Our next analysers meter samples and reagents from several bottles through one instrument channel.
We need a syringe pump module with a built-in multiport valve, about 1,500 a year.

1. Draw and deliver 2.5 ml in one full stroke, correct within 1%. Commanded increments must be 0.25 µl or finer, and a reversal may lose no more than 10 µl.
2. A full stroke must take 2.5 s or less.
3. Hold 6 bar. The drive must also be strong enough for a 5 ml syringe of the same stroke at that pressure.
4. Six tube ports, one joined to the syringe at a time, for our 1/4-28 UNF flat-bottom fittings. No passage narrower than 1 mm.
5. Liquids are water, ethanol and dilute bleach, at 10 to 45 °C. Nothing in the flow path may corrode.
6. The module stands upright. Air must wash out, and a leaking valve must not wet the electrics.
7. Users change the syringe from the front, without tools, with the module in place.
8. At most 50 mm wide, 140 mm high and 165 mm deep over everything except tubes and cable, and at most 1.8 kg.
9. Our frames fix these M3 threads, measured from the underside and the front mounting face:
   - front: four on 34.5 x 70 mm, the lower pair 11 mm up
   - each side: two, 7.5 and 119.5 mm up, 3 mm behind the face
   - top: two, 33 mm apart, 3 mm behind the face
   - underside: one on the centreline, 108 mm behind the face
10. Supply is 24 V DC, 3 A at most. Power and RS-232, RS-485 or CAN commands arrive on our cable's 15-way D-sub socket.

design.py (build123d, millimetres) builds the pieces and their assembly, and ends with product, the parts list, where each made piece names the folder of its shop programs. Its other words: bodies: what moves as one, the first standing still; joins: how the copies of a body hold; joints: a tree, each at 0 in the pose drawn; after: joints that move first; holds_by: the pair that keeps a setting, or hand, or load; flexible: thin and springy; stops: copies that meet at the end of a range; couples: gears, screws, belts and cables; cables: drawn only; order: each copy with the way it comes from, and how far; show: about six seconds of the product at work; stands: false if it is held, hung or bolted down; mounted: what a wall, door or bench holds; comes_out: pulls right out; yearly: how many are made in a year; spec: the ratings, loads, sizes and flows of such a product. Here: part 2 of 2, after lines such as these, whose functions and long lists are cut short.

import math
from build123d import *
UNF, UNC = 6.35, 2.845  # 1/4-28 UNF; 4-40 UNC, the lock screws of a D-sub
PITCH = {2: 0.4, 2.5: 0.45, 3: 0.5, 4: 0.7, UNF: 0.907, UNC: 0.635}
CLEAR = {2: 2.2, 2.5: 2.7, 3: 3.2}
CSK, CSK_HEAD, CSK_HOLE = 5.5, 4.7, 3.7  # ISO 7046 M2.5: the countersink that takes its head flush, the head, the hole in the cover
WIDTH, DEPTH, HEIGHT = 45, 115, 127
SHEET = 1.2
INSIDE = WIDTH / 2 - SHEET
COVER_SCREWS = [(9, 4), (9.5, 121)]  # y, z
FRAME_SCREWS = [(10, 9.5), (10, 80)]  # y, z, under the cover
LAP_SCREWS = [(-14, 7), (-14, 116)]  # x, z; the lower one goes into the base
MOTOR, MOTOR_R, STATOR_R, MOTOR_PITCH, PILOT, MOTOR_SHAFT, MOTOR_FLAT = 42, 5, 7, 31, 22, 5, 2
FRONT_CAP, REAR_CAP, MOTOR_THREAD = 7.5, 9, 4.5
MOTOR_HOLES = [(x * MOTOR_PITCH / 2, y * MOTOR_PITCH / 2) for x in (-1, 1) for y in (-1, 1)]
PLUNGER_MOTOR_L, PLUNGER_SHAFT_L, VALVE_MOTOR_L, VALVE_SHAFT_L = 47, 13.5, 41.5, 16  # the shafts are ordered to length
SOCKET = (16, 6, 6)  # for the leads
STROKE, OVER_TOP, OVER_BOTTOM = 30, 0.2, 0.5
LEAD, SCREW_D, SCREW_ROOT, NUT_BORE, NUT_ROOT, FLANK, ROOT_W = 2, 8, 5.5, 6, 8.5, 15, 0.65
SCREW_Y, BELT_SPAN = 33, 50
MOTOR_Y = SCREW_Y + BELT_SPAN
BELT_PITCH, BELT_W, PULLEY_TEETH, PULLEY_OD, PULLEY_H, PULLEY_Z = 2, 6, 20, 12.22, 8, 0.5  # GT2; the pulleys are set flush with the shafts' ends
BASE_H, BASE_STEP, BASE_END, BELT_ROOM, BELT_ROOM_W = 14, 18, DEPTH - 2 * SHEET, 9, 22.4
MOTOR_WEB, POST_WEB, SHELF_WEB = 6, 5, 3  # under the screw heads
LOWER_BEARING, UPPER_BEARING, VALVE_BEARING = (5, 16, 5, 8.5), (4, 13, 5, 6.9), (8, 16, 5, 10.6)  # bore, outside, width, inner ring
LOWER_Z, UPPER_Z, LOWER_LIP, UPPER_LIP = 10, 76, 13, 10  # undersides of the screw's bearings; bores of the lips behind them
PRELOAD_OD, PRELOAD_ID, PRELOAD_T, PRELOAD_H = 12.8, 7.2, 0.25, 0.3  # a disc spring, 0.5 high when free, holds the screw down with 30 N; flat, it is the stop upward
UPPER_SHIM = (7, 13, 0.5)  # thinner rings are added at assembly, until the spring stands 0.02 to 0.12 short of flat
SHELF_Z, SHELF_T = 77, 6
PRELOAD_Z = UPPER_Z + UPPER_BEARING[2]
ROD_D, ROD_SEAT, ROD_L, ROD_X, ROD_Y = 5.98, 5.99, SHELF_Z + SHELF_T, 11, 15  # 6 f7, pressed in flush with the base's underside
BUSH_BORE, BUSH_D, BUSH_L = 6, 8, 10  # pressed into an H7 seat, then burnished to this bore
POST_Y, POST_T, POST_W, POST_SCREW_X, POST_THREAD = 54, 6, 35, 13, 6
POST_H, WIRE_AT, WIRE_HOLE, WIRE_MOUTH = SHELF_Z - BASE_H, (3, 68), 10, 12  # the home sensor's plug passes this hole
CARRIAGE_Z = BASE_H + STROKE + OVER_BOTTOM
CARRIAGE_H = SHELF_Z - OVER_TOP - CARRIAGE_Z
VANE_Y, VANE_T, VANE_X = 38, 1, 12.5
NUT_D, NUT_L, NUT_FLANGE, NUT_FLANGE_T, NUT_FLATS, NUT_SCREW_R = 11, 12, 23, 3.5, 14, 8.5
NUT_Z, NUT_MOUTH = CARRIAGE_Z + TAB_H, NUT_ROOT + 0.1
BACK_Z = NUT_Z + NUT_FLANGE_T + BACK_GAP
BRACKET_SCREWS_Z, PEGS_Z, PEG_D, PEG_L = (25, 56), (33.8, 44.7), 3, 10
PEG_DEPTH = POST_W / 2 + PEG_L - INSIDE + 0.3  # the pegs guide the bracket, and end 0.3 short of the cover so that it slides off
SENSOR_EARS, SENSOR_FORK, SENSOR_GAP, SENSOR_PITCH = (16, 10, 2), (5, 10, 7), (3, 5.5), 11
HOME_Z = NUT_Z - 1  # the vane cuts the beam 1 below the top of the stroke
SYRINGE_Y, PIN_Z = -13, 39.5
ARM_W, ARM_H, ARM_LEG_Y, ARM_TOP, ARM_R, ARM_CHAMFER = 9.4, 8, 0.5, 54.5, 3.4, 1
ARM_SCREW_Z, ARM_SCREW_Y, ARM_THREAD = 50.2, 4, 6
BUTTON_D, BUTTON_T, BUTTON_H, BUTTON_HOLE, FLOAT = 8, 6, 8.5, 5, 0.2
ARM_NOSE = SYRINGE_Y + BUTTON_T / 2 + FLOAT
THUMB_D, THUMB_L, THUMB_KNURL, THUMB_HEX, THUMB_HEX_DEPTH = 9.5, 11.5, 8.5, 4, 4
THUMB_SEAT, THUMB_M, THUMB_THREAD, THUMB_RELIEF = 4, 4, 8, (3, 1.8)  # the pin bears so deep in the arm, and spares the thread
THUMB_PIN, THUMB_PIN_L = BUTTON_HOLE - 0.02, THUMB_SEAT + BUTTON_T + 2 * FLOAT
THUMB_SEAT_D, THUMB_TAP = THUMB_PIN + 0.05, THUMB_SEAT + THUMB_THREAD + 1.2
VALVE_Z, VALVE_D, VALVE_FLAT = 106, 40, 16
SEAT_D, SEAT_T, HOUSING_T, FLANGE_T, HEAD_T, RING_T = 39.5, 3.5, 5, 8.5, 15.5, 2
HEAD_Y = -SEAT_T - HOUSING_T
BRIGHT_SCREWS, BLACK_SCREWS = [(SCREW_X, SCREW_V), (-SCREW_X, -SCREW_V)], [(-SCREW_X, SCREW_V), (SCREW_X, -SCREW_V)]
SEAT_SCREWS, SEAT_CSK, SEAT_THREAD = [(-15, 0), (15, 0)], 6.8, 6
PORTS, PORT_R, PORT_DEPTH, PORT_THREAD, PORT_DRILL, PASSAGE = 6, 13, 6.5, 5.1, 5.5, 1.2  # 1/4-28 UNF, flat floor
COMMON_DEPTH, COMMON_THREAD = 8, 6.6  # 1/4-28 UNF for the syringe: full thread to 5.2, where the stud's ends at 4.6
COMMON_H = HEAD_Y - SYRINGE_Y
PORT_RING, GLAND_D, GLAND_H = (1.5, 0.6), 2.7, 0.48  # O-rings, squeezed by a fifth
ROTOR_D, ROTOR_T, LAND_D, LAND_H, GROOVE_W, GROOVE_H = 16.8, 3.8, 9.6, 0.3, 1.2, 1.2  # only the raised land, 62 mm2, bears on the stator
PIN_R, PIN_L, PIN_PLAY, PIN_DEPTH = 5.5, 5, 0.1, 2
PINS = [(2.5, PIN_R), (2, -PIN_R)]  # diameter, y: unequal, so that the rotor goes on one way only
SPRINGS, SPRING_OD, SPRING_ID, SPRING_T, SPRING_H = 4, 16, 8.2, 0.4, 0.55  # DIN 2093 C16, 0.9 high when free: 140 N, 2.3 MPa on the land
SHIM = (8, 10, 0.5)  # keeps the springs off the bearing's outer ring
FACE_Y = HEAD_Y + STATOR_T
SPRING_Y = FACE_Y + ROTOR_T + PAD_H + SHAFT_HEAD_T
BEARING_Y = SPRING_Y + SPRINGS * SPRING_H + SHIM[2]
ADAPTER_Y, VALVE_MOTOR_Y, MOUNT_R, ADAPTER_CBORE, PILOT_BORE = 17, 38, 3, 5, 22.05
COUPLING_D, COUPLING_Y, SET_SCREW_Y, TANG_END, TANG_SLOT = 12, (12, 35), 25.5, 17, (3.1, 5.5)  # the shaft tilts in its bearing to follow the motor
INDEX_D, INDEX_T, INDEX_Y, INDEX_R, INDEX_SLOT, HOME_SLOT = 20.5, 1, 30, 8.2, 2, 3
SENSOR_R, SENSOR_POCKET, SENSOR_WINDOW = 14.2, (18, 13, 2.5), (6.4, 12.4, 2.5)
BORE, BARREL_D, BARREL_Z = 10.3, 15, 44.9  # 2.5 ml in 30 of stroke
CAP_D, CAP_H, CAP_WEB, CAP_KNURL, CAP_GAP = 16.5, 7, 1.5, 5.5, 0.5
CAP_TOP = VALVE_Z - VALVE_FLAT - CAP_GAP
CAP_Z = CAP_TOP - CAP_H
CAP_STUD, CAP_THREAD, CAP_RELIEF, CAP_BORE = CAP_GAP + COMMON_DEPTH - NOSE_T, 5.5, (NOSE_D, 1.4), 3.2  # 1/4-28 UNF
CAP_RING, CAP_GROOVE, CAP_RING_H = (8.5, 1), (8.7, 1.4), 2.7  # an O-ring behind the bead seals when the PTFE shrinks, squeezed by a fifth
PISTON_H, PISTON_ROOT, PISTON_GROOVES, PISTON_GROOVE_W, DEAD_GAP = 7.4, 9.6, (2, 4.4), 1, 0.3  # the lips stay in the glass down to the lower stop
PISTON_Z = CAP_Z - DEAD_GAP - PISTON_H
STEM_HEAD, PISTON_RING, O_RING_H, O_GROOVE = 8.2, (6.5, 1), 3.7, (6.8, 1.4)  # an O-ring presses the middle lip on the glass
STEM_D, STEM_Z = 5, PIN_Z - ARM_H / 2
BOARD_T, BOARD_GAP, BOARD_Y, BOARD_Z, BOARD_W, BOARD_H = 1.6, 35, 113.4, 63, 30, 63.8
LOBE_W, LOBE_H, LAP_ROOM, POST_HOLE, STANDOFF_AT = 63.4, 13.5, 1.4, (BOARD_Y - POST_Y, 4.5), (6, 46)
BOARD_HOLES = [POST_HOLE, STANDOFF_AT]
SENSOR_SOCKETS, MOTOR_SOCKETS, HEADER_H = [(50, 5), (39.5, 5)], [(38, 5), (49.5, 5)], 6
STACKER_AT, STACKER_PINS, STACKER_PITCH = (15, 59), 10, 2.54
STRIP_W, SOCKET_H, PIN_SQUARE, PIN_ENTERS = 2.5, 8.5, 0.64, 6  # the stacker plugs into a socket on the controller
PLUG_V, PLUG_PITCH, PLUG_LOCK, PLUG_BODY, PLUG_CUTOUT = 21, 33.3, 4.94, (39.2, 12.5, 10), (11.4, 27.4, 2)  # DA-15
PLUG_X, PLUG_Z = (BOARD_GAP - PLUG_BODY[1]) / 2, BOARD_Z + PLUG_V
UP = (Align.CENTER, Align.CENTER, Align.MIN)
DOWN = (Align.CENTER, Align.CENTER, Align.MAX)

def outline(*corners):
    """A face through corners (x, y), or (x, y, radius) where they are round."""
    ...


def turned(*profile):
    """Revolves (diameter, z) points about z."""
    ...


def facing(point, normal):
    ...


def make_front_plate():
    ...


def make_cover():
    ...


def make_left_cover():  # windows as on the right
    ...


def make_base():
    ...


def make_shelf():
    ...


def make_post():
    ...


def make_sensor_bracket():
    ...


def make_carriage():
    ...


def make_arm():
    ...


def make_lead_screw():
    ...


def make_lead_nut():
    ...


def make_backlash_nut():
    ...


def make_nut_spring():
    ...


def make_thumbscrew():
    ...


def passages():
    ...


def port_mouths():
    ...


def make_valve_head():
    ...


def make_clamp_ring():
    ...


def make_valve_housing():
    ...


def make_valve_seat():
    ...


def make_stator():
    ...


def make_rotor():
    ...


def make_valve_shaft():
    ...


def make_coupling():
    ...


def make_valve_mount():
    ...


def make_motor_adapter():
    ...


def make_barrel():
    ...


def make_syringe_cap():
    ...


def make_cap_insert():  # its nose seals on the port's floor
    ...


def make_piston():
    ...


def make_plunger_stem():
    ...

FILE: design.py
def board_corners(hand):
    rear = 0 if hand > 0 else LAP_ROOM
    return [(hand * x, y) for x, y in ((rear, 0), (LOBE_W, 0), (LOBE_W, LOBE_H), (BOARD_W + 2, LOBE_H), (BOARD_W, LOBE_H + 2), (BOARD_W, BOARD_H), (rear, BOARD_H))]


def bare_board(hand, holes):
    with BuildPart() as board:
        extrude(outline(*board_corners(hand)), BOARD_T, dir=(0, 0, 1))
        with Locations(*[(hand * x, y) for x, y in holes]):
            Hole(CLEAR[3] / 2)
    return board.part


def make_controller_board():
    return bare_board(1, BOARD_HOLES + [(PLUG_LOCK, PLUG_V + s * PLUG_PITCH / 2) for s in (-1, 1)])


def make_driver_board():
    return bare_board(-1, BOARD_HOLES)


# Bought parts
def tube(bore, outside, length):
    return turned((bore, 0), (outside, 0), (outside, length), (bore, length))


def dowel(d, length):
    return turned((0, 0), (0.8 * d, 0), (d, 0.1 * d), (d, length - 0.1 * d), (0.8 * d, length), (0, length))


def o_ring(bore, cord):
    return Torus((bore + cord) / 2, cord / 2)


def disc(outside, bore, thickness, height):
    return turned((outside, 0), (outside, thickness), (bore, height), (bore, height - thickness))


def inner_ring(bore, outside, width, ring):  # without balls and shields
    return turned((bore, 0.15), (bore + 0.3, 0), (ring, 0), (ring, width), (bore + 0.3, width), (bore, width - 0.15))


def outer_ring(bore, outside, width, ring):
    return turned((ring + 0.5, 0), (outside - 0.5, 0), (outside, 0.25), (outside, width - 0.25), (outside - 0.5, width), (ring + 0.5, width))


def screw(d, length, head, key=0):
    """Head as (diameter, z) points from the shank up; a hexagon socket of size key, or a cross recess."""
    top = head[-1][1]
    with BuildPart() as body:
        add(turned((0, -length), (0.76 * d, -length), (d, 0.12 * d - length), *head, (0, top)))
        with BuildSketch(Plane.XY.offset(top)):
            if key:
                RegularPolygon(key / 2, 6, major_radius=False)
            else:
                Rectangle(1.1 * d, 0.22 * d)
                Rectangle(0.22 * d, 1.1 * d)
        extrude(amount=-0.4 * d if key else -0.26 * d, mode=Mode.SUBTRACT)
    return body.part


def cap_screw(d, length):
    head, key = {2: (3.8, 1.5), 3: (5.5, 2.5)}[d]
    return screw(d, length, [(d, 0), (head, 0), (head, 0.9 * d), (head - 0.17 * d, d)], key)


def pan_screw(d, length):
    head, height = {2.5: (5, 2.1), 3: (5.6, 2.4)}[d]
    return screw(d, length, [(d, 0), (head, 0), (head, 0.46 * height), (0.84 * head, 0.8 * height), (0.57 * head, height)])


def make_pulley():
    with BuildPart() as pulley:
        with BuildSketch():
            Circle(PULLEY_OD / 2)
            with PolarLocations(PULLEY_OD / 2 - 0.15, PULLEY_TEETH):
                Circle(0.6, mode=Mode.SUBTRACT)
        extrude(amount=PULLEY_H)
        with Locations((0, 0, 0), (0, 0, PULLEY_H - 0.7)):
            Cylinder(8, 0.7, align=UP)
        Hole(MOTOR_SHAFT / 2)
        with Locations(facing((PULLEY_OD / 2, 0, PULLEY_H / 2), (1, 0, 0))):
            Hole(3 / 2, PULLEY_OD / 2)
    return pulley.part


def make_belt():
    r = PULLEY_OD / 2
    with BuildPart() as belt:
        with BuildSketch():
            with Locations((0, BELT_SPAN / 2)):
                SlotCenterToCenter(BELT_SPAN, PULLEY_OD + 1.26, rotation=90)
                SlotCenterToCenter(BELT_SPAN, PULLEY_OD, rotation=90, mode=Mode.SUBTRACT)
                with GridLocations(2 * (r - 0.15), BELT_PITCH, 2, BELT_SPAN // BELT_PITCH - 1):
                    Circle(0.5)
            for y, start in ((0, 180), (BELT_SPAN, 0)):
                with Locations((0, y)), PolarLocations(r - 0.15, PULLEY_TEETH // 2 + 1, start, 180, endpoint=True):
                    Circle(0.5)
        extrude(amount=BELT_W / 2, both=True)
    return belt.part


def motor_caps(length):
    with BuildPart() as caps:
        for top, thickness in ((0, FRONT_CAP), (REAR_CAP - length, REAR_CAP)):
            with BuildSketch(Plane.XY.offset(top)):
                RectangleRounded(MOTOR, MOTOR, MOTOR_R)
            extrude(amount=-thickness)
        with Locations(*MOTOR_HOLES):
            Hole(3 / 2, MOTOR_THREAD)
        Cylinder(PILOT / 2, 2, align=UP)
        with Locations((0, 0, 2)):
            Hole(MOTOR_SHAFT / 2 + 0.05, FRONT_CAP + 1)
        with Locations((0, -(MOTOR + SOCKET[1]) / 2, REAR_CAP / 2 - length)):
            Box(*SOCKET)
    return caps.part


def motor_stator(length):
    with BuildPart() as stator:
        with BuildSketch(Plane.XY.offset(-FRONT_CAP)):
            RectangleRounded(MOTOR, MOTOR, STATOR_R)
            with PolarLocations(MOTOR / 2, 4):  # the weld line of the stack
                Rectangle(0.4, 0.4, rotation=45, mode=Mode.SUBTRACT)
        extrude(amount=FRONT_CAP + REAR_CAP - length)
    return stator.part


def motor_shaft(length):
    with BuildPart() as shaft:
        add(turned((0, 1.2 - FRONT_CAP), (MOTOR_SHAFT, 1.2 - FRONT_CAP), (MOTOR_SHAFT, length - 0.3), (MOTOR_SHAFT - 0.6, length), (0, length)))
        with Locations((MOTOR_FLAT, 0, 4)):
            Box(2, MOTOR_SHAFT, length, align=(Align.MIN, Align.CENTER, Align.MIN), mode=Mode.SUBTRACT)
    return shaft.part


def make_sensor():
    with BuildPart() as sensor:  # the fork stands on z = 0, the vane passes along x
        Box(*SENSOR_EARS, align=DOWN)
        with GridLocations(SENSOR_PITCH, 0, 2, 1):
            Hole(CLEAR[2] / 2)
        Box(*SENSOR_FORK, align=UP)
        with Locations((0, 0, SENSOR_FORK[2])):
            Box(SENSOR_FORK[0], *SENSOR_GAP, align=DOWN, mode=Mode.SUBTRACT)
    return sensor.part


def make_plug():
    length, height, deep = PLUG_BODY
    with BuildPart() as plug:  # the flange lies on z = 0, the board at +x
        Box(height, length, deep, align=DOWN)
        with BuildSketch():
            add(outline((-4.4, -13.2, 2.6), (4.4, -11.7, 2.6), (4.4, 11.7, 2.6), (-4.4, 13.2, 2.6)))
            offset(amount=-0.4, mode=Mode.SUBTRACT)
            for x, count in ((-1.42, 8), (1.42, 7)):
                with Locations((x, 0)), GridLocations(0, 2.77, 1, count):
                    Circle(0.5)
        extrude(amount=6)
        with GridLocations(0, PLUG_PITCH, 1, 2):
            Hole(UNC / 2, 6)
        with Locations(*[facing((height / 2, s * PLUG_PITCH / 2, BOARD_Y + SHEET - DEPTH - PLUG_LOCK), (1, 0, 0)) for s in (-1, 1)]):
            Cylinder(1.55, BOARD_T + 1, align=UP)
    return plug.part


def hex_nut(d, flats, height):
    with BuildPart() as nut:
        with BuildSketch():
            RegularPolygon(flats / 2, 6, major_radius=False)
        extrude(amount=height)
        Hole(d / 2)
    return nut.part


def hex_post(d, flats, length, stud=0):
    with BuildPart() as post:
        with BuildSketch():
            RegularPolygon(flats / 2, 6, major_radius=False)
        extrude(amount=length)
        with Locations((0, 0, length)):
            Hole(d / 2, min(6, length - 1))
        Cylinder(d / 2, stud or 6, align=DOWN if stud else UP, mode=Mode.ADD if stud else Mode.SUBTRACT)
    return post.part


def make_stacker():
    span = BOARD_GAP - SOCKET_H
    with BuildPart() as header:  # stands on its board at z = 0
        with GridLocations(STACKER_PITCH, 0, STACKER_PINS, 1):
            Box(PIN_SQUARE, PIN_SQUARE, span + PIN_ENTERS, align=UP)
        with Locations((0, 0, 0), (0, 0, span - STRIP_W)):
            Box(STACKER_PINS * STACKER_PITCH, STRIP_W, STRIP_W, align=UP)
    return header.part


def make_board_socket():
    with BuildPart() as socket:
        Box(STACKER_PINS * STACKER_PITCH, STRIP_W, SOCKET_H, align=UP)
        with Locations((0, 0, SOCKET_H)), GridLocations(STACKER_PITCH, 0, STACKER_PINS, 1):
            Box(PIN_SQUARE, PIN_SQUARE, PIN_ENTERS + 0.5, align=DOWN, mode=Mode.SUBTRACT)
    return socket.part


def on_valve(y, x=0, v=0):
    """On the valve's axis, z to the front."""
    return Location((x, y, VALVE_Z + v), (90, 0, 0))


def on_boards(x, u, v):
    return (x, BOARD_Y - u, BOARD_Z + v)


X, Y, Z = (1, 0, 0), (0, 1, 0), (0, 0, 1)
LEFT, FRONT, BELOW = (-1, 0, 0), (0, -1, 0), (0, 0, -1)

if __name__ == "__main__":
    side_screw = screw(2.5, 8, [(2.5, (2.5 - CSK) / 2), (CSK_HEAD, (CSK_HEAD - CSK) / 2), (CSK_HEAD, 0)])
    lap_screw, ring_screw, bracket_screw = pan_screw(2.5, 8), pan_screw(2.5, 14), pan_screw(3, 6)
    set_screw = screw(3, 3, [(3, 0)], 1.5)
    button_screw = screw(3, 6, [(3, 0), (5.7, 0), (5.7, 0.25), (4.4, 1.1), (2.6, 1.65)], 2)
    seat_screw = screw(3, 25, [(3, -1.86), (6.72, 0)], 2.5)
    disc_spring = disc(SPRING_OD, SPRING_ID, SPRING_T, SPRING_H)
    m3x8, m3x10, m3x20, m3x25, m2x5 = [cap_screw(*s) for s in ((3, 8), (3, 10), (3, 20), (3, 25), (2, 5))]
    pulley, sensor, bush, rod = make_pulley(), make_sensor(), tube(BUSH_BORE, BUSH_D, BUSH_L), dowel(ROD_D, ROD_L)
    peg, jack = dowel(PEG_D, PEG_L), hex_post(UNC, 4.75, 4.8, 6)
    plunger_motor, valve_motor = Location((0, MOTOR_Y, BASE_H), (180, 0, 0)), on_valve(VALVE_MOTOR_Y)
    ring_y, sensor_x, sides = HEAD_Y - FLANGE_T - RING_T, POST_W / 2 - SENSOR_EARS[2], (1, -1)
    assembly = Compound(children=[
        Location() * make_front_plate(),  # Front plate-1
        Location() * make_cover(),  # Cover-1
        Location() * make_left_cover(),  # Left cover-1
        *[facing((x, DEPTH, z), Y) * lap_screw for x, z in LAP_SCREWS],  # Lap screw
        facing((LAP_SCREWS[1][0], BASE_END, LAP_SCREWS[1][1]), FRONT) * hex_nut(2.5, 5, 2),  # Lap nut-1
        Location() * make_base(),  # Base-1
        Pos(0, 0, SHELF_Z) * make_shelf(),  # Shelf-1
        Pos(0, POST_Y, BASE_H) * make_post(),  # Post-1
        *[facing((s * WIDTH / 2, y, z), (s, 0, 0)) * side_screw for s in sides for y, z in COVER_SCREWS],  # Cover screw
        *[facing((s * INSIDE, y, z), (s, 0, 0)) * side_screw for s in sides for y, z in FRAME_SCREWS],  # Frame screw
        *[facing((s * POST_SCREW_X, POST_Y, BASE_H - POST_WEB), BELOW) * m3x10 for s in sides],  # Base screw
        *[Pos(s * POST_SCREW_X, POST_Y, SHELF_Z + SHELF_WEB) * m3x8 for s in sides],  # Shelf screw
        *[Pos(s * ROD_X, ROD_Y, 0) * rod for s in sides],  # Guide rod
        Pos(0, SCREW_Y, LOWER_Z) * outer_ring(*LOWER_BEARING),  # Lower bearing outer-1
        Pos(0, SCREW_Y, LOWER_Z) * inner_ring(*LOWER_BEARING),  # Lower bearing inner-1
        Pos(0, SCREW_Y, UPPER_Z) * outer_ring(*UPPER_BEARING),  # Upper bearing outer-1
        Pos(0, SCREW_Y, UPPER_Z) * inner_ring(*UPPER_BEARING),  # Upper bearing inner-1
        Pos(0, SCREW_Y, PRELOAD_Z) * disc(PRELOAD_OD, PRELOAD_ID, PRELOAD_T, PRELOAD_H),  # Bearing spring-1
        Pos(0, SCREW_Y, PRELOAD_Z + PRELOAD_H) * tube(*UPPER_SHIM),  # Bearing shim-1
        Pos(0, SCREW_Y, 0) * make_lead_screw(),  # Lead screw-1
        Pos(0, 0, CARRIAGE_Z) * make_carriage(),  # Carriage-1
        *[Pos(s * ROD_X, ROD_Y, CARRIAGE_Z + z) * bush for z in (0, CARRIAGE_H - BUSH_L) for s in sides],  # Guide bush
        Pos(0, SCREW_Y, NUT_Z) * make_lead_nut(),  # Lead nut-1
        Pos(0, SCREW_Y, NUT_Z + NUT_FLANGE_T) * make_nut_spring(),  # Nut spring-1
        Pos(0, SCREW_Y, BACK_Z) * make_backlash_nut(),  # Backlash nut-1
        *[Pos(0, SCREW_Y + s * NUT_SCREW_R, NUT_Z + NUT_FLANGE_T) * m3x10 for s in sides],  # Nut screw
        Pos(0, 0, PIN_Z) * make_arm(),  # Arm-1
        facing((0, ARM_SCREW_Y, ARM_SCREW_Z), FRONT) * m3x8,  # Arm screw-1
        Location((0, ARM_NOSE + THUMB_SEAT, PIN_Z), (90, 0, 0)) * make_thumbscrew(),  # Thumbscrew-1
        plunger_motor * motor_caps(PLUNGER_MOTOR_L),  # Plunger motor caps-1
        plunger_motor * motor_stator(PLUNGER_MOTOR_L),  # Plunger motor stator-1
        plunger_motor * motor_shaft(PLUNGER_SHAFT_L),  # Plunger motor shaft-1
        *[facing((x, MOTOR_Y + y, BASE_H - MOTOR_WEB), BELOW) * m3x10 for x, y in MOTOR_HOLES],  # Motor screw
        *[Pos(0, y, PULLEY_Z) * pulley for y in (MOTOR_Y, SCREW_Y)],  # Pulley
        *[facing((MOTOR_FLAT + 3, y, PULLEY_Z + PULLEY_H / 2), X) * set_screw for y in (MOTOR_Y, SCREW_Y)],  # Set screw
        Pos(0, SCREW_Y, PULLEY_Z + PULLEY_H / 2) * make_belt(),  # Belt-1
        Plane.YZ.offset(POST_W / 2).location * make_sensor_bracket(),  # Sensor bracket-1
        *[facing((POST_W / 2 + SHEET, POST_Y, z), X) * bracket_screw for z in BRACKET_SCREWS_Z],  # Bracket screw
        *[facing((POST_W / 2 - PEG_DEPTH, POST_Y, z), X) * peg for z in PEGS_Z],  # Cover peg
        Location((sensor_x, VANE_Y, HOME_Z), (0, -90, 0)) * sensor,
        Location((0, INDEX_Y, VALVE_Z - SENSOR_R)) * sensor,
        *[facing((sensor_x, VANE_Y, HOME_Z + s * SENSOR_PITCH / 2), LEFT) * m2x5 for s in sides],  # Sensor screw
        *[facing((s * SENSOR_PITCH / 2, INDEX_Y, VALVE_Z - SENSOR_R - SENSOR_EARS[2]), BELOW) * m2x5 for s in sides],  # Sensor screw
        *[facing((POST_W / 2 + SHEET, VANE_Y, HOME_Z + s * SENSOR_PITCH / 2), X) * hex_nut(2, 4, 1.6) for s in sides],  # Sensor nut
        valve_motor * motor_caps(VALVE_MOTOR_L),  # Valve motor caps-1
        valve_motor * motor_stator(VALVE_MOTOR_L),  # Valve motor stator-1
        valve_motor * motor_shaft(VALVE_SHAFT_L),  # Valve motor shaft-1
        on_valve(COUPLING_Y[1]) * make_coupling(),  # Coupling-1
        facing((MOTOR_FLAT + 4, SET_SCREW_Y, VALVE_Z), X) * screw(3, 4, [(3, 0)], 1.5),  # Coupling screw-1
        valve_motor * make_motor_adapter(),  # Motor adapter-1
        *[on_valve(ADAPTER_Y + ADAPTER_CBORE, x, v) * m3x20 for x, v in MOTOR_HOLES],  # Adapter screw
        on_valve(ADAPTER_Y) * make_valve_mount(),  # Valve mount-1
        on_valve(0) * make_valve_seat(),  # Valve seat-1
        *[on_valve(-SEAT_T + 0.04, x, v) * seat_screw for x, v in SEAT_SCREWS],  # Seat screw
        on_valve(-SEAT_T) * make_valve_housing(),  # Valve housing-1
        on_valve(BEARING_Y + VALVE_BEARING[2]) * outer_ring(*VALVE_BEARING),  # Valve bearing outer-1
        on_valve(BEARING_Y + VALVE_BEARING[2]) * inner_ring(*VALVE_BEARING),  # Valve bearing inner-1
        *[on_valve(SPRING_Y + (k // 2 * 2 + 1) * SPRING_H) * Rot(180 * k, 0, 0) * disc_spring for k in range(SPRINGS)],  # Disc spring
        on_valve(BEARING_Y) * tube(*SHIM),  # Shim-1
        on_valve(SPRING_Y) * make_valve_shaft(),  # Valve shaft-1
        on_valve(SPRING_Y, 0, PINS[0][1]) * dowel(PINS[0][0], PIN_L),  # Drive pin-1
        on_valve(SPRING_Y, 0, PINS[1][1]) * dowel(PINS[1][0], PIN_L),  # Thin drive pin-1
        on_valve(FACE_Y + ROTOR_T) * make_rotor(),  # Rotor-1
        on_valve(FACE_Y) * make_stator(),  # Stator-1
        *[on_valve(HEAD_Y - GLAND_H / 2, x, v) * o_ring(*PORT_RING) for x, v in passages()],  # Port ring
        on_valve(HEAD_Y) * make_valve_head(),  # Valve head-1
        on_valve(HEAD_Y - FLANGE_T) * make_clamp_ring(),  # Clamp ring-1
        *[on_valve(ring_y, x, v) * ring_screw for x, v in BLACK_SCREWS],  # Ring screw
        *[on_valve(ring_y, x, v) * m3x25 for x, v in BRIGHT_SCREWS],  # Valve screw
        Pos(0, SYRINGE_Y, CAP_Z) * make_syringe_cap(),  # Syringe cap-1
        Pos(0, SYRINGE_Y, CAP_Z) * make_cap_insert(),  # Cap insert-1
        Pos(0, SYRINGE_Y, CAP_Z + CAP_RING_H) * o_ring(*CAP_RING),  # Cap ring-1
        Pos(0, SYRINGE_Y, BARREL_Z) * make_barrel(),  # Barrel-1
        Pos(0, SYRINGE_Y, PISTON_Z) * make_piston(),  # Piston-1
        Pos(0, SYRINGE_Y, PISTON_Z + O_RING_H) * o_ring(*PISTON_RING),  # Piston ring-1
        Pos(0, SYRINGE_Y, STEM_Z) * make_plunger_stem(),  # Plunger stem-1
        Location(Plane(on_boards(BOARD_GAP / 2 + BOARD_T, 0, 0), FRONT, LEFT)) * make_controller_board(),  # Controller board-1
        Location(Plane(on_boards(-BOARD_GAP / 2 - BOARD_T, 0, 0), Y, X)) * make_driver_board(),  # Driver board-1
        Location(Plane(on_boards(-BOARD_GAP / 2, *STACKER_AT), Y, X)) * make_stacker(),  # Board stacker-1
        Location(Plane(on_boards(BOARD_GAP / 2, *STACKER_AT), Y, LEFT)) * make_board_socket(),  # Board socket-1
        facing(on_boards(-BOARD_GAP / 2, *STANDOFF_AT), X) * hex_post(3, 5.5, BOARD_GAP),  # Standoff-1
        *[facing(on_boards(s * (BOARD_GAP / 2 + BOARD_T), u, v), (s, 0, 0)) * button_screw for s in sides for u, v in BOARD_HOLES],  # Board screw
        Location((PLUG_X, DEPTH - SHEET, PLUG_Z), (-90, 0, 0)) * make_plug(),  # D-sub plug-1
        *[facing((PLUG_X, DEPTH, PLUG_Z + s * PLUG_PITCH / 2), Y) * jack for s in sides],  # Jack post
    ])


def made(name, material, finish, **more):
    return {name: {"folder": name.lower().replace(" ", "_"), "material": material, "finish": finish, **more}}


def thread(male, d, start, end):
    return {"male": male, "d": d, "pitch": PITCH[d], "from": list(start), "to": list(end)}


def motor(name, length, torque, grams):
    unit = f"NEMA 17 stepper motor 42 x {length}, D shaft 5, {torque} N m, 1.2 A, 24 V drive"
    holes = [thread(False, 3, (x, y, 0), (x, y, -MOTOR_THREAD)) for x, y in MOTOR_HOLES]
    return {f"{name} caps": {"bought": unit, "material": "die-cast aluminium", "finish": "aluminium", "grams": 55, "threads": holes},
            f"{name} stator": {"bought": unit, "material": "laminated steel", "finish": "#4a4a4c paint", "grams": grams},
            f"{name} shaft": {"bought": unit, "material": "stainless steel 303", "finish": "ground steel", "grams": 4}}


def copies(name, *numbers):
    return [f"{name}-{n}" for n in numbers or (1,)]


def put(names, way=None, travel=None, **more):
    names = [f"{names}-1" if names[0] != "@" else names] if isinstance(names, str) else names
    return {"put": names, **({"from": list(way), "travel": travel} if way else {}), **more}


def rings(name):
    return [f"{name} outer-1", f"{name} inner-1"]


def cable(d, finish, *points):
    return {"d": d, "finish": f"{finish} plastic", "through": [["frame", list(at), list(way)] for at, way in points]}


def motor_leads(y, z, way, loop, socket):
    """Four wires from a motor's socket to its header on the driver board; the loop lets the board be plugged beside the pump."""
    return [cable(1.2, colour, ((x, y, z), way), ((x - 4, *loop[0]), loop[1]), (on_boards(HEADER_H - BOARD_GAP / 2, socket[0] + x, socket[1]), LEFT))
            for x, colour in zip((-3, -1, 1, 3), ("black", "green", "red", "blue"))]


def sensor_lead(socket, *points):
    """Three cores, through a loop of slack to a header on the controller board."""
    return cable(1.6, "grey", *points, (on_boards(7, socket[0] - 20, socket[1]), X), (on_boards(BOARD_GAP / 2 - HEADER_H, *socket), X))


def act(name, joint, grip, at, by, curve, hold="Front plate-1"):
    return {"act": name, "joint": joint, "from": curve[0][0], "to": curve[-1][0], "grip": grip, "at": list(at), "hold": hold, "by": by, "curve": curve, "source": "worked"}


def motor_parts(name):
    return [f"{name} {part}-1" for part in ("caps", "stator", "shaft")]


ALUMINIUM, BLACK, STEEL = "aluminium 6061-T6", "#2b2b2b anodised", "stainless steel"
TURNS = 360 / LEAD
SIDE_SCREW = {"bought": "countersunk cross-recess screw ISO 7046 M2.5 x 8", "material": "steel", "finish": "blackened steel", "grams": 0.3,
              "threads": [thread(True, 2.5, (0, 0, -1.5), (0, 0, -8))]}
CARRIAGE = ["Carriage-1", "Lead nut-1", "Nut spring-1", "Backlash nut-1", "Arm-1", "Arm screw-1", *copies("Nut screw", 1, 2), *copies("Guide bush", 1, 2, 3, 4)]
DRIVE_PINS = ["Drive pin-1", "Thin drive pin-1"]
PORT_RINGS = copies("Port ring", *range(1, PORTS + 2))
LOWERED = 8 * LEAD  # the arm stands so far down while the syringe is changed
THUMB_FREE, THUMB_OUT = [round(travel / PITCH[THUMB_M] * 360) for travel in (THUMB_THREAD, THUMB_THREAD + THUMB_PIN_L)]  # off its thread; out of the button
SYRINGE_OUT = round(CAP_THREAD / PITCH[UNF] * 360)
PLUNGER_RANGE = [-DEAD_GAP, PISTON_Z - PIN_Z - ARM_H / 2]
THUMB_GRIP, CAP_GRIP = (THUMB_D / 2, SYRINGE_Y - BUTTON_T / 2 - THUMB_KNURL, PIN_Z), (CAP_D / 2, SYRINGE_Y, CAP_Z + CAP_H - CAP_KNURL)
PORT_FLOOR = (on_valve(HEAD_Y) * port_mouths()[0] * Pos(0, 0, 1 - PORT_DEPTH)).position

product = {
    "name": "OEM syringe pump with six-port valve",
    "yearly": 1500,
    "pieces": {
        **made("Front plate", ALUMINIUM, BLACK), **made("Cover", "steel DC01", "#262626 paint"), **made("Left cover", "steel DC01", "#262626 paint"),
        **made("Base", ALUMINIUM, BLACK), **made("Shelf", ALUMINIUM, BLACK), **made("Post", ALUMINIUM, BLACK), **made("Carriage", ALUMINIUM, BLACK),
        **made("Arm", ALUMINIUM, BLACK, threads=[thread(False, THUMB_M, (0, ARM_NOSE + THUMB_SEAT, 0), (0, ARM_NOSE + THUMB_TAP, 0))]),
        **made("Sensor bracket", "steel DC01", "blackened steel"),
        **made("Lead screw", "stainless steel 303", STEEL), **made("Lead nut", "phosphor bronze", "bronze"),
        **made("Backlash nut", "acetal (POM)", "black plastic"), **made("Nut spring", "spring steel", "bright steel"),
        **made("Thumbscrew", "stainless steel 303", "blackened steel", threads=[thread(True, THUMB_M, (0, 0, -THUMB_RELIEF[1]), (0, 0, -THUMB_THREAD))]),
        **made("Motor adapter", ALUMINIUM, "#6b6030 anodised"), **made("Valve mount", ALUMINIUM, BLACK), **made("Valve seat", ALUMINIUM, BLACK),
        **made("Coupling", "brass C360", "brass"), **made("Valve housing", "stainless steel 303", STEEL), **made("Valve shaft", "stainless steel 303", STEEL),
        **made("Rotor", "quartz glass", "clear"), **made("Stator", "quartz glass", "clear"),
        **made("Valve head", "PVDF", "#e4dedb plastic", threads=[thread(False, UNF, (0, -VALVE_FLAT, COMMON_H), (0, COMMON_THREAD - VALVE_FLAT, COMMON_H))]
               + [thread(False, UNF, m.position, (m * Pos(0, 0, -PORT_THREAD)).position) for m in port_mouths()]),
        **made("Clamp ring", "aluminium 5052-H32", BLACK),
        **made("Syringe cap", "stainless steel 316", STEEL, threads=[thread(True, UNF, (0, 0, CAP_H + CAP_RELIEF[1]), (0, 0, CAP_H + CAP_THREAD))]),
        **made("Cap insert", "PTFE", "white plastic", set=True), **made("Barrel", "borosilicate glass 3.3", "clear"), **made("Piston", "PTFE", "white plastic", set=True),
        **made("Plunger stem", "stainless steel 316", STEEL), **made("Controller board", "FR4", "black"), **made("Driver board", "FR4", "black"),
        **motor("Plunger motor", PLUNGER_MOTOR_L, 0.5, 300), **motor("Valve motor", VALVE_MOTOR_L, 0.42, 230),
        **{f"{name} bearing {ring}": {"bought": f"BEARING {size}"} for name, size in (("Lower", 625), ("Upper", 624), ("Valve", 688)) for ring in ("outer", "inner")},
        "Cover screw": SIDE_SCREW, "Frame screw": SIDE_SCREW,
        **{name: {"bought": size, "finish": STEEL} for name, size in {
            "Base screw": "ISO4762 M3x10", "Nut screw": "ISO4762 M3x10", "Motor screw": "ISO4762 M3x10", "Shelf screw": "ISO4762 M3x8",
            "Adapter screw": "ISO4762 M3x20", "Valve screw": "ISO4762 M3x25", "Sensor screw": "ISO4762 M2x5",
            "Seat screw": "ISO10642 M3x25", "Bracket screw": "ISO7045 M3x6", "Board screw": "ISO7380 M3x6", "Set screw": "ISO4026 M3x3",
            "Coupling screw": "ISO4026 M3x4", "Sensor nut": "ISO4032 M2", "Drive pin": "ISO2338 2.5x5", "Thin drive pin": "ISO2338 2x5",
            "Lap screw": "ISO7045 M2.5x8", "Lap nut": "ISO4032 M2.5"}.items()},
        "Arm screw": {"bought": "ISO4762 M3x8", "material": "alloy steel 42CrMo4", "finish": "zinc steel"},  # class 10.9: friction carries the arm's load
        "Ring screw": {"bought": "ISO7045 M2.5x14", "material": "stainless steel A2", "finish": "blackened steel"},
        "Cover peg": {"bought": "ISO2338 3x10", "finish": "blackened steel"},
        "Piston ring": {"bought": "ORING 6.5x1", "material": "rubber FKM"}, "Cap ring": {"bought": "ORING 8.5x1", "material": "rubber FKM"},
        "Port ring": {"bought": "ORING 1.5x0.6", "material": "rubber FFKM"},
        "Shim": {"bought": "bearing shim ring 8 x 10 x 0.5, stainless", "material": "stainless steel 304", "finish": STEEL, "grams": 0.1},
        "Bearing spring": {"bought": "disc spring for bearing 624, 12.8 x 7.2 x 0.25, 0.5 high unloaded, 30 N", "material": "spring steel", "finish": "bright steel", "grams": 0.17, "flexible": True},
        "Bearing shim": {"bought": "shim ring 7 x 13 x 0.5, steel, DIN 988", "material": "steel strip, cold rolled", "finish": "steel", "grams": 0.37},
        "Guide rod": {"bought": "hardened and ground shaft 6 f7 x 83", "material": "hardened shaft steel", "finish": "ground steel", "grams": 18},
        "Guide bush": {"bought": "wrapped composite bush 6 x 8 x 10", "material": "steel, lined with bronze and PTFE", "finish": "bronze", "grams": 1.6},
        "Pulley": {"bought": "timing pulley GT2, 20 teeth, 6 mm belt, bore 5, without hub", "material": "aluminium 6061", "finish": "aluminium", "grams": 2.5,
                   "threads": [thread(False, 3, (MOTOR_SHAFT / 2, 0, PULLEY_H / 2), (PULLEY_OD / 2, 0, PULLEY_H / 2))]},
        "Belt": {"bought": "timing belt GT2, 6 wide, endless, 140 long, 70 teeth", "material": "rubber", "finish": "black rubber", "grams": 1, "flexible": True},
        "Disc spring": {"bought": "disc spring DIN 2093 C, 16 x 8.2 x 0.4, stainless, 0.9 high unloaded", "material": "stainless spring steel 301", "finish": STEEL, "grams": 0.5, "flexible": True},
        "Photo sensor": {"bought": "slotted photo sensor 3.3 V 0.05 W, gap 3, with leads", "material": "PC", "finish": "black plastic", "grams": 1},
        "D-sub plug": {"bought": "D-sub connector DA-15, male, right angle, 5 A", "material": "PBT and tinned steel", "finish": "zinc steel", "grams": 9,
                       "threads": [thread(False, UNC, (0, s * PLUG_PITCH / 2, 0), (0, s * PLUG_PITCH / 2, -6)) for s in (-1, 1)]},
        "Jack post": {"bought": "D-sub jack post 4-40 UNC x 4.8 + 6", "material": "brass", "finish": "nickel", "grams": 0.8,
                      "threads": [thread(True, UNC, (0, 0, 0), (0, 0, -6)), thread(False, UNC, (0, 0, 4.8), (0, 0, 1))]},
        "Standoff": {"bought": "hexagon standoff M3 x 35, female-female, brass", "material": "brass", "finish": "brass", "grams": 7,
                     "threads": [thread(False, 3, (0, 0, 0), (0, 0, 6)), thread(False, 3, (0, 0, BOARD_GAP), (0, 0, BOARD_GAP - 6))]},
        "Board stacker": {"bought": "pin header 1x10, 2.54 mm pitch, board stacker 26.5 + 6 mm, 3 A", "material": "brass and PBT", "finish": "nickel", "grams": 2},
        "Board socket": {"bought": "socket strip 1x10, 2.54 mm pitch, 8.5 high, short tails of 2.6, 3 A", "material": "phosphor bronze and PBT", "finish": "black plastic", "grams": 0.4},
    },
    "bodies": {
        "frame": ["Front plate-1"],
        "motor shaft": ["Plunger motor shaft-1", "Pulley-1", "Set screw-1"],
        "screw": ["Lead screw-1", "Pulley-2", "Set screw-2", "Lower bearing inner-1", "Upper bearing inner-1"],
        "carriage": CARRIAGE,
        "thumbscrew": ["Thumbscrew-1"],
        "plunger": ["Plunger stem-1", "Piston-1", "Piston ring-1"],
        "syringe": ["Syringe cap-1", "Cap insert-1", "Cap ring-1", "Barrel-1"],
        "rotor": ["Valve motor shaft-1", "Coupling-1", "Coupling screw-1", "Valve shaft-1", "Rotor-1", "Valve bearing inner-1",
                  *DRIVE_PINS, "Shim-1", *copies("Disc spring", 1, 2, 3, 4)],
    },
    "joins": [
        *[[rod, "Base-1", "press"] for rod in copies("Guide rod", 1, 2)], *[[bush, "Carriage-1", "press"] for bush in copies("Guide bush", 1, 2, 3, 4)],
        *[[peg, "Post-1", "press"] for peg in copies("Cover peg", 1, 2)], *[[pin, "Valve shaft-1", "press"] for pin in DRIVE_PINS],
        ["Lower bearing outer-1", "Base-1", "press"], ["Valve bearing outer-1", "Valve housing-1", "press"],
        ["Lower bearing inner-1", "Lead screw-1", "press"], ["Upper bearing inner-1", "Lead screw-1", "press"],
        ["Cap insert-1", "Syringe cap-1", "stake"], ["Barrel-1", "Syringe cap-1", "glue"], ["Piston-1", "Plunger stem-1", "stake"],
        # The pins' tails, cropped to 1.1 behind the boards and so 1.1 from the cover, are left out
        ["D-sub plug-1", "Controller board-1", "solder"], ["Board socket-1", "Controller board-1", "solder"], ["Board stacker-1", "Driver board-1", "solder"],
    ],

    "joints": [
        {"name": "plunger motor", "type": "hinge", "on": "frame", "moves": "motor shaft", "at": [0, MOTOR_Y, BASE_H], "axis": Z,
         "range": [-OVER_TOP * TURNS, (STROKE + OVER_BOTTOM) * TURNS]},
        {"name": "screw", "type": "hinge", "on": "frame", "moves": "screw", "at": [0, SCREW_Y, BASE_H], "axis": Z},
        {"name": "lift", "type": "slide", "on": "frame", "moves": "carriage", "at": [0, ROD_Y, CARRIAGE_Z], "axis": Z, "range": [-STROKE - OVER_BOTTOM, OVER_TOP]},
        {"name": "valve", "type": "hinge", "on": "frame", "moves": "rotor", "at": [0, FACE_Y, VALVE_Z], "axis": FRONT, "holds_by": ["Rotor-1", "Stator-1"]},
        {"name": "thumbscrew", "type": "screw", "on": "carriage", "moves": "thumbscrew", "at": [0, ARM_NOSE, PIN_Z], "axis": FRONT, "pitch": PITCH[THUMB_M],
         "range": [0, THUMB_OUT], "comes_out": True},  # past THUMB_FREE it is pulled, not screwed
        {"name": "plunger", "type": "slide", "on": "carriage", "moves": "plunger", "at": [0, SYRINGE_Y, PISTON_Z], "axis": BELOW, "range": PLUNGER_RANGE,
         "after": {"thumbscrew": THUMB_OUT}, "holds_by": ["Piston-1", "Barrel-1"]},  # the barrel guides it; off the pump it pulls right out
        {"name": "syringe", "type": "screw", "on": "frame", "moves": "syringe", "at": [0, SYRINGE_Y, CAP_TOP], "axis": BELOW, "pitch": PITCH[UNF],
         "range": [0, SYRINGE_OUT], "after": {"thumbscrew": THUMB_OUT, "plunger motor": LOWERED * TURNS}, "comes_out": True},  # the plunger leaves with it
    ],
    "couples": [
        {"follows": "screw", "drive": "plunger motor", "between": ["Pulley-2", "Pulley-1"], "belt": "Belt-1"},
        {"follows": "lift", "drive": "screw", "ratio": -1 / TURNS, "between": ["Lead nut-1", "Lead screw-1"]},
    ],
    "stops": [
        {"joint": "lift", "at": OVER_TOP, "between": ["Carriage-1", "Shelf-1"]},
        {"joint": "lift", "at": -STROKE - OVER_BOTTOM, "between": ["Carriage-1", "Base-1"]},
        {"joint": "thumbscrew", "at": 0, "between": ["Thumbscrew-1", "Arm-1"]},
        {"joint": "plunger", "at": PLUNGER_RANGE[0], "between": ["Piston-1", "Cap insert-1"]},
        {"joint": "plunger", "at": PLUNGER_RANGE[1], "between": ["Piston-1", "Arm-1"]},
        {"joint": "syringe", "at": 0, "between": ["Cap insert-1", "Valve head-1"]},
    ],
    "cables": [  # they end in plugs, which are left out
        *motor_leads(MOTOR_Y + (MOTOR + SOCKET[1]) / 2, BASE_H + PLUNGER_MOTOR_L - (REAR_CAP - SOCKET[2]) / 2, Z, ((96, 92), FRONT), MOTOR_SOCKETS[0]),
        *motor_leads(VALVE_MOTOR_Y + VALVE_MOTOR_L - REAR_CAP / 2, VALVE_Z - MOTOR / 2 - SOCKET[1], BELOW, ((98, 69), BELOW), MOTOR_SOCKETS[1]),
        sensor_lead(SENSOR_SOCKETS[0], ((POST_W / 2 - 1, VANE_Y, HOME_Z + SENSOR_EARS[0] / 2), Z), ((WIRE_AT[0], POST_Y - POST_T / 2, WIRE_AT[1]), Y), ((WIRE_AT[0], POST_Y + POST_T / 2, WIRE_AT[1]), Y)),
        sensor_lead(SENSOR_SOCKETS[1], ((0, INDEX_Y + 3, VALVE_Z - SENSOR_R - SENSOR_EARS[2]), BELOW), ((0, 37, 84), Y), ((3, 60, 84), Y), ((4, 67, 76), BELOW)),
    ],
    "order": [  # set screws, and the screws of motors, nut and arm, go in with thread lock
        {"group": "carriage", "steps": [
            put("Carriage"), put(copies("Guide bush", 1, 2), BELOW, 12), put(copies("Guide bush", 3, 4), Z, 12), put("Lead nut", Z, 30),
            put(copies("Nut screw", 1, 2), Z, 30), put("Nut spring", Z, 20), put("Backlash nut", Z, 20),  # held down on its spring while the screw goes in
            put("Lead screw", BELOW, 40, lead=LEAD, at=[0, SCREW_Y, 0]), put(rings("Upper bearing"), Z, 7)]},
        {"group": "plunger motor", "steps": [put(motor_parts("Plunger motor")), put("Pulley", BELOW, 10), put("Set screw", X, 10)]},
        put("Base"), put(rings("Lower bearing"), Z, 6), put(copies("Guide rod", 1, 2), Z, 15), put("@carriage", Z, 90), put("Post", Z, 10),
        put(copies("Cover peg", 1, 2), X, 12), put(copies("Base screw", 1, 2), BELOW, 22),
        put("Bearing spring", Z, 5), put("Bearing shim", Z, 5), put("Shelf", Z, 10), put(copies("Shelf screw", 1, 2), Z, 12),
        put(["Pulley-2"], BELOW, 10), put(["Set screw-2"], X, 22), put("@plunger motor", Z, 16),
        put("Belt", in_place="wound"),  # endless: it slips over the flanges with the motor slid forward, to centres of 45.5
        put(copies("Motor screw", 1, 2, 3, 4), BELOW, 20),
        {"group": "home sensor", "steps": [put("Sensor bracket"), put("Photo sensor", LEFT, 10), put(copies("Sensor screw", 1, 2), LEFT, 12), put(copies("Sensor nut", 1, 2), X, 4)]},
        put("@home sensor", X, 20), put(copies("Bracket screw", 1, 2), X, 10),
        put("Front plate", FRONT, 15), put(copies("Frame screw", 1, 2), X, 10), put(copies("Frame screw", 3, 4), LEFT, 10),
        put("Arm", FRONT, 12), put("Arm screw", FRONT, 15),
        {"group": "valve drive", "steps": [
            put(motor_parts("Valve motor")), put("Coupling", FRONT, 15), put("Coupling screw", X, 10), put("Motor adapter", FRONT, 30),
            put(copies("Adapter screw", 1, 2, 3, 4), FRONT, 30), put(["Photo sensor-2"], BELOW, 20), put(copies("Sensor screw", 3, 4), BELOW, 15),
            put("Valve mount", FRONT, 10)]},
        put("@valve drive", Z, 45), put("Valve seat", FRONT, 5), put(copies("Seat screw", 1, 2), FRONT, 28),
        {"group": "controller", "steps": [put("Controller board"), put("D-sub plug", LEFT, 5), put("Board socket", LEFT, 5)]},
        {"group": "driver", "steps": [put("Driver board"), put("Board stacker", X, 5), put("Standoff", X, 5), put(["Board screw-4"], LEFT, 8)]},
        put("@controller", X, 20), put(["Board screw-1"], X, 8),  # each board takes its plugs while it is still beside the pump
        put("@driver", LEFT, 40), put(["Board screw-3"], LEFT, 8), put(["Board screw-2"], X, 8),
        {"group": "cover", "steps": [put("Cover"), put("Left cover", FRONT, 15), put(["Lap screw-2"], Y, 10), put("Lap nut", FRONT, 7)]},
        put("@cover", Y, 120), put(copies("Cover screw", 1, 2), X, 10), put(copies("Cover screw", 3, 4), LEFT, 10),
        put("Lap screw", Y, 10), put(copies("Jack post", 1, 2), Y, 10),
        {"group": "plunger", "steps": [put("Plunger stem"), put("Piston ring", Z, 5), put("Piston", Z, 8)]},
        {"group": "syringe", "steps": [put("Syringe cap"), put("Cap insert", BELOW, 18), put("Cap ring", BELOW, 5), put("Barrel", BELOW, 6), put("@plunger", BELOW, 40)]},
        {"group": "valve shaft", "steps": [
            put("Valve shaft"), put(DRIVE_PINS, FRONT, 6), *[put([f"Disc spring-{k + 1}"], Y, 20) for k in range(SPRINGS)], put("Shim", Y, 20)]},
        {"group": "valve head", "steps": [put("Valve head"), put(PORT_RINGS, Y, 5), put("Stator", Y, 5)]},
        {"group": "valve", "steps": [
            put("Valve housing"), put(rings("Valve bearing"), FRONT, 16), put("@valve shaft", FRONT, 28), put("Rotor", FRONT, 6),
            put("@valve head", FRONT, 5), put("Clamp ring", FRONT, 10), put(copies("Ring screw", 1, 2), FRONT, 22), put("@syringe", BELOW, 10)]},
        put("@valve", FRONT, 22), put(copies("Valve screw", 1, 2), FRONT, 32), put("Thumbscrew", FRONT, 22),
    ],
    "show": [
        {"move": {"valve": 180}, "seconds": 0.8}, {"move": {"plunger motor": STROKE * TURNS}, "seconds": 2.2, "steady": True},
        {"move": {"valve": 0}, "seconds": 0.8}, {"move": {"plunger motor": 0}, "seconds": 2.2, "steady": True},
    ],
    "stands": False, "mounted": ["Front plate-1"],
    "spec": {
        "size": [147.5, WIDTH, HEIGHT], "grams": 1500, "volts": 24, "watts": 24, "bar": 7, "range_c": [5, 55],
        "mates": [["Valve head-1", "1/4-28 port"], ["Syringe cap-1", "1/4-28 fitting"]],
        "wetted": ["Valve head-1", *PORT_RINGS, "Stator-1", "Rotor-1", "Cap insert-1", "Cap ring-1", "Barrel-1", "Piston-1"], "meets": ["water", "ethanol", "bleach"],
        "work": [{"drive": "plunger motor", "by": "motor", "out": "lift", "travel": STROKE, "newtons": 117, "rated": 250}],  # half the holding torque
        "loads": [{"on": "Thumbscrew-1", "newtons": 117, "way": BELOW, "at": [0, SYRINGE_Y, PIN_Z]}, {"in": "Barrel-1", "bar": 7}],
        "flows": [{"of": "water", "bar": 7, "in": list(PORT_FLOOR), "out": [0, SYRINGE_Y, CAP_Z + 1], "open": {"valve": 0}, "shut": {"valve": 360 / PORTS}, "bore": 1}],
        "acts": [
            {"act": "plug in the cable", "mate": "DA-15 socket", "hold": "Cover-1", "by": ["contact friction"], "curve": [[0, 0], [1, 5], [3, 30], [6, 25]], "source": "worked"},
            {"act": "fitting nut", "mate": "1/4-28 fitting", "hold": "Front plate-1", "by": ["ferrule on the port's floor"],
             "curve": [[0, 5], [1700, 10], [1850, 300]], "source": "worked"},
            act("undo the thumbscrew", "thumbscrew", "Thumbscrew-1", THUMB_GRIP, [["Thumbscrew-1", "Arm-1"], "thread friction under the preload"], [[0, 150], [20, 5], [THUMB_FREE, 2]]),
            act("syringe plunger", "plunger", "Plunger stem-1", (BUTTON_D / 2, SYRINGE_Y, STEM_Z + 1), [["Piston-1", "Barrel-1"]], [[0, 0], [0.3, 10], [1, 8], [STROKE, 8]]),
            act("unscrew the syringe", "syringe", "Syringe cap-1", CAP_GRIP, [["Cap insert-1", "Valve head-1"]], [[0, 150], [60, 15], [SYRINGE_OUT, 10]]),
            act("screw the syringe in", "syringe", "Syringe cap-1", CAP_GRIP, [["Cap insert-1", "Valve head-1"]], [[SYRINGE_OUT, 10], [60, 15], [0, 250]]),
            act("tighten the thumbscrew", "thumbscrew", "Thumbscrew-1", THUMB_GRIP, [["Thumbscrew-1", "Arm-1"], "thread friction under the preload"], [[THUMB_FREE, 2], [20, 5], [0, 200]]),
        ],
    },
}
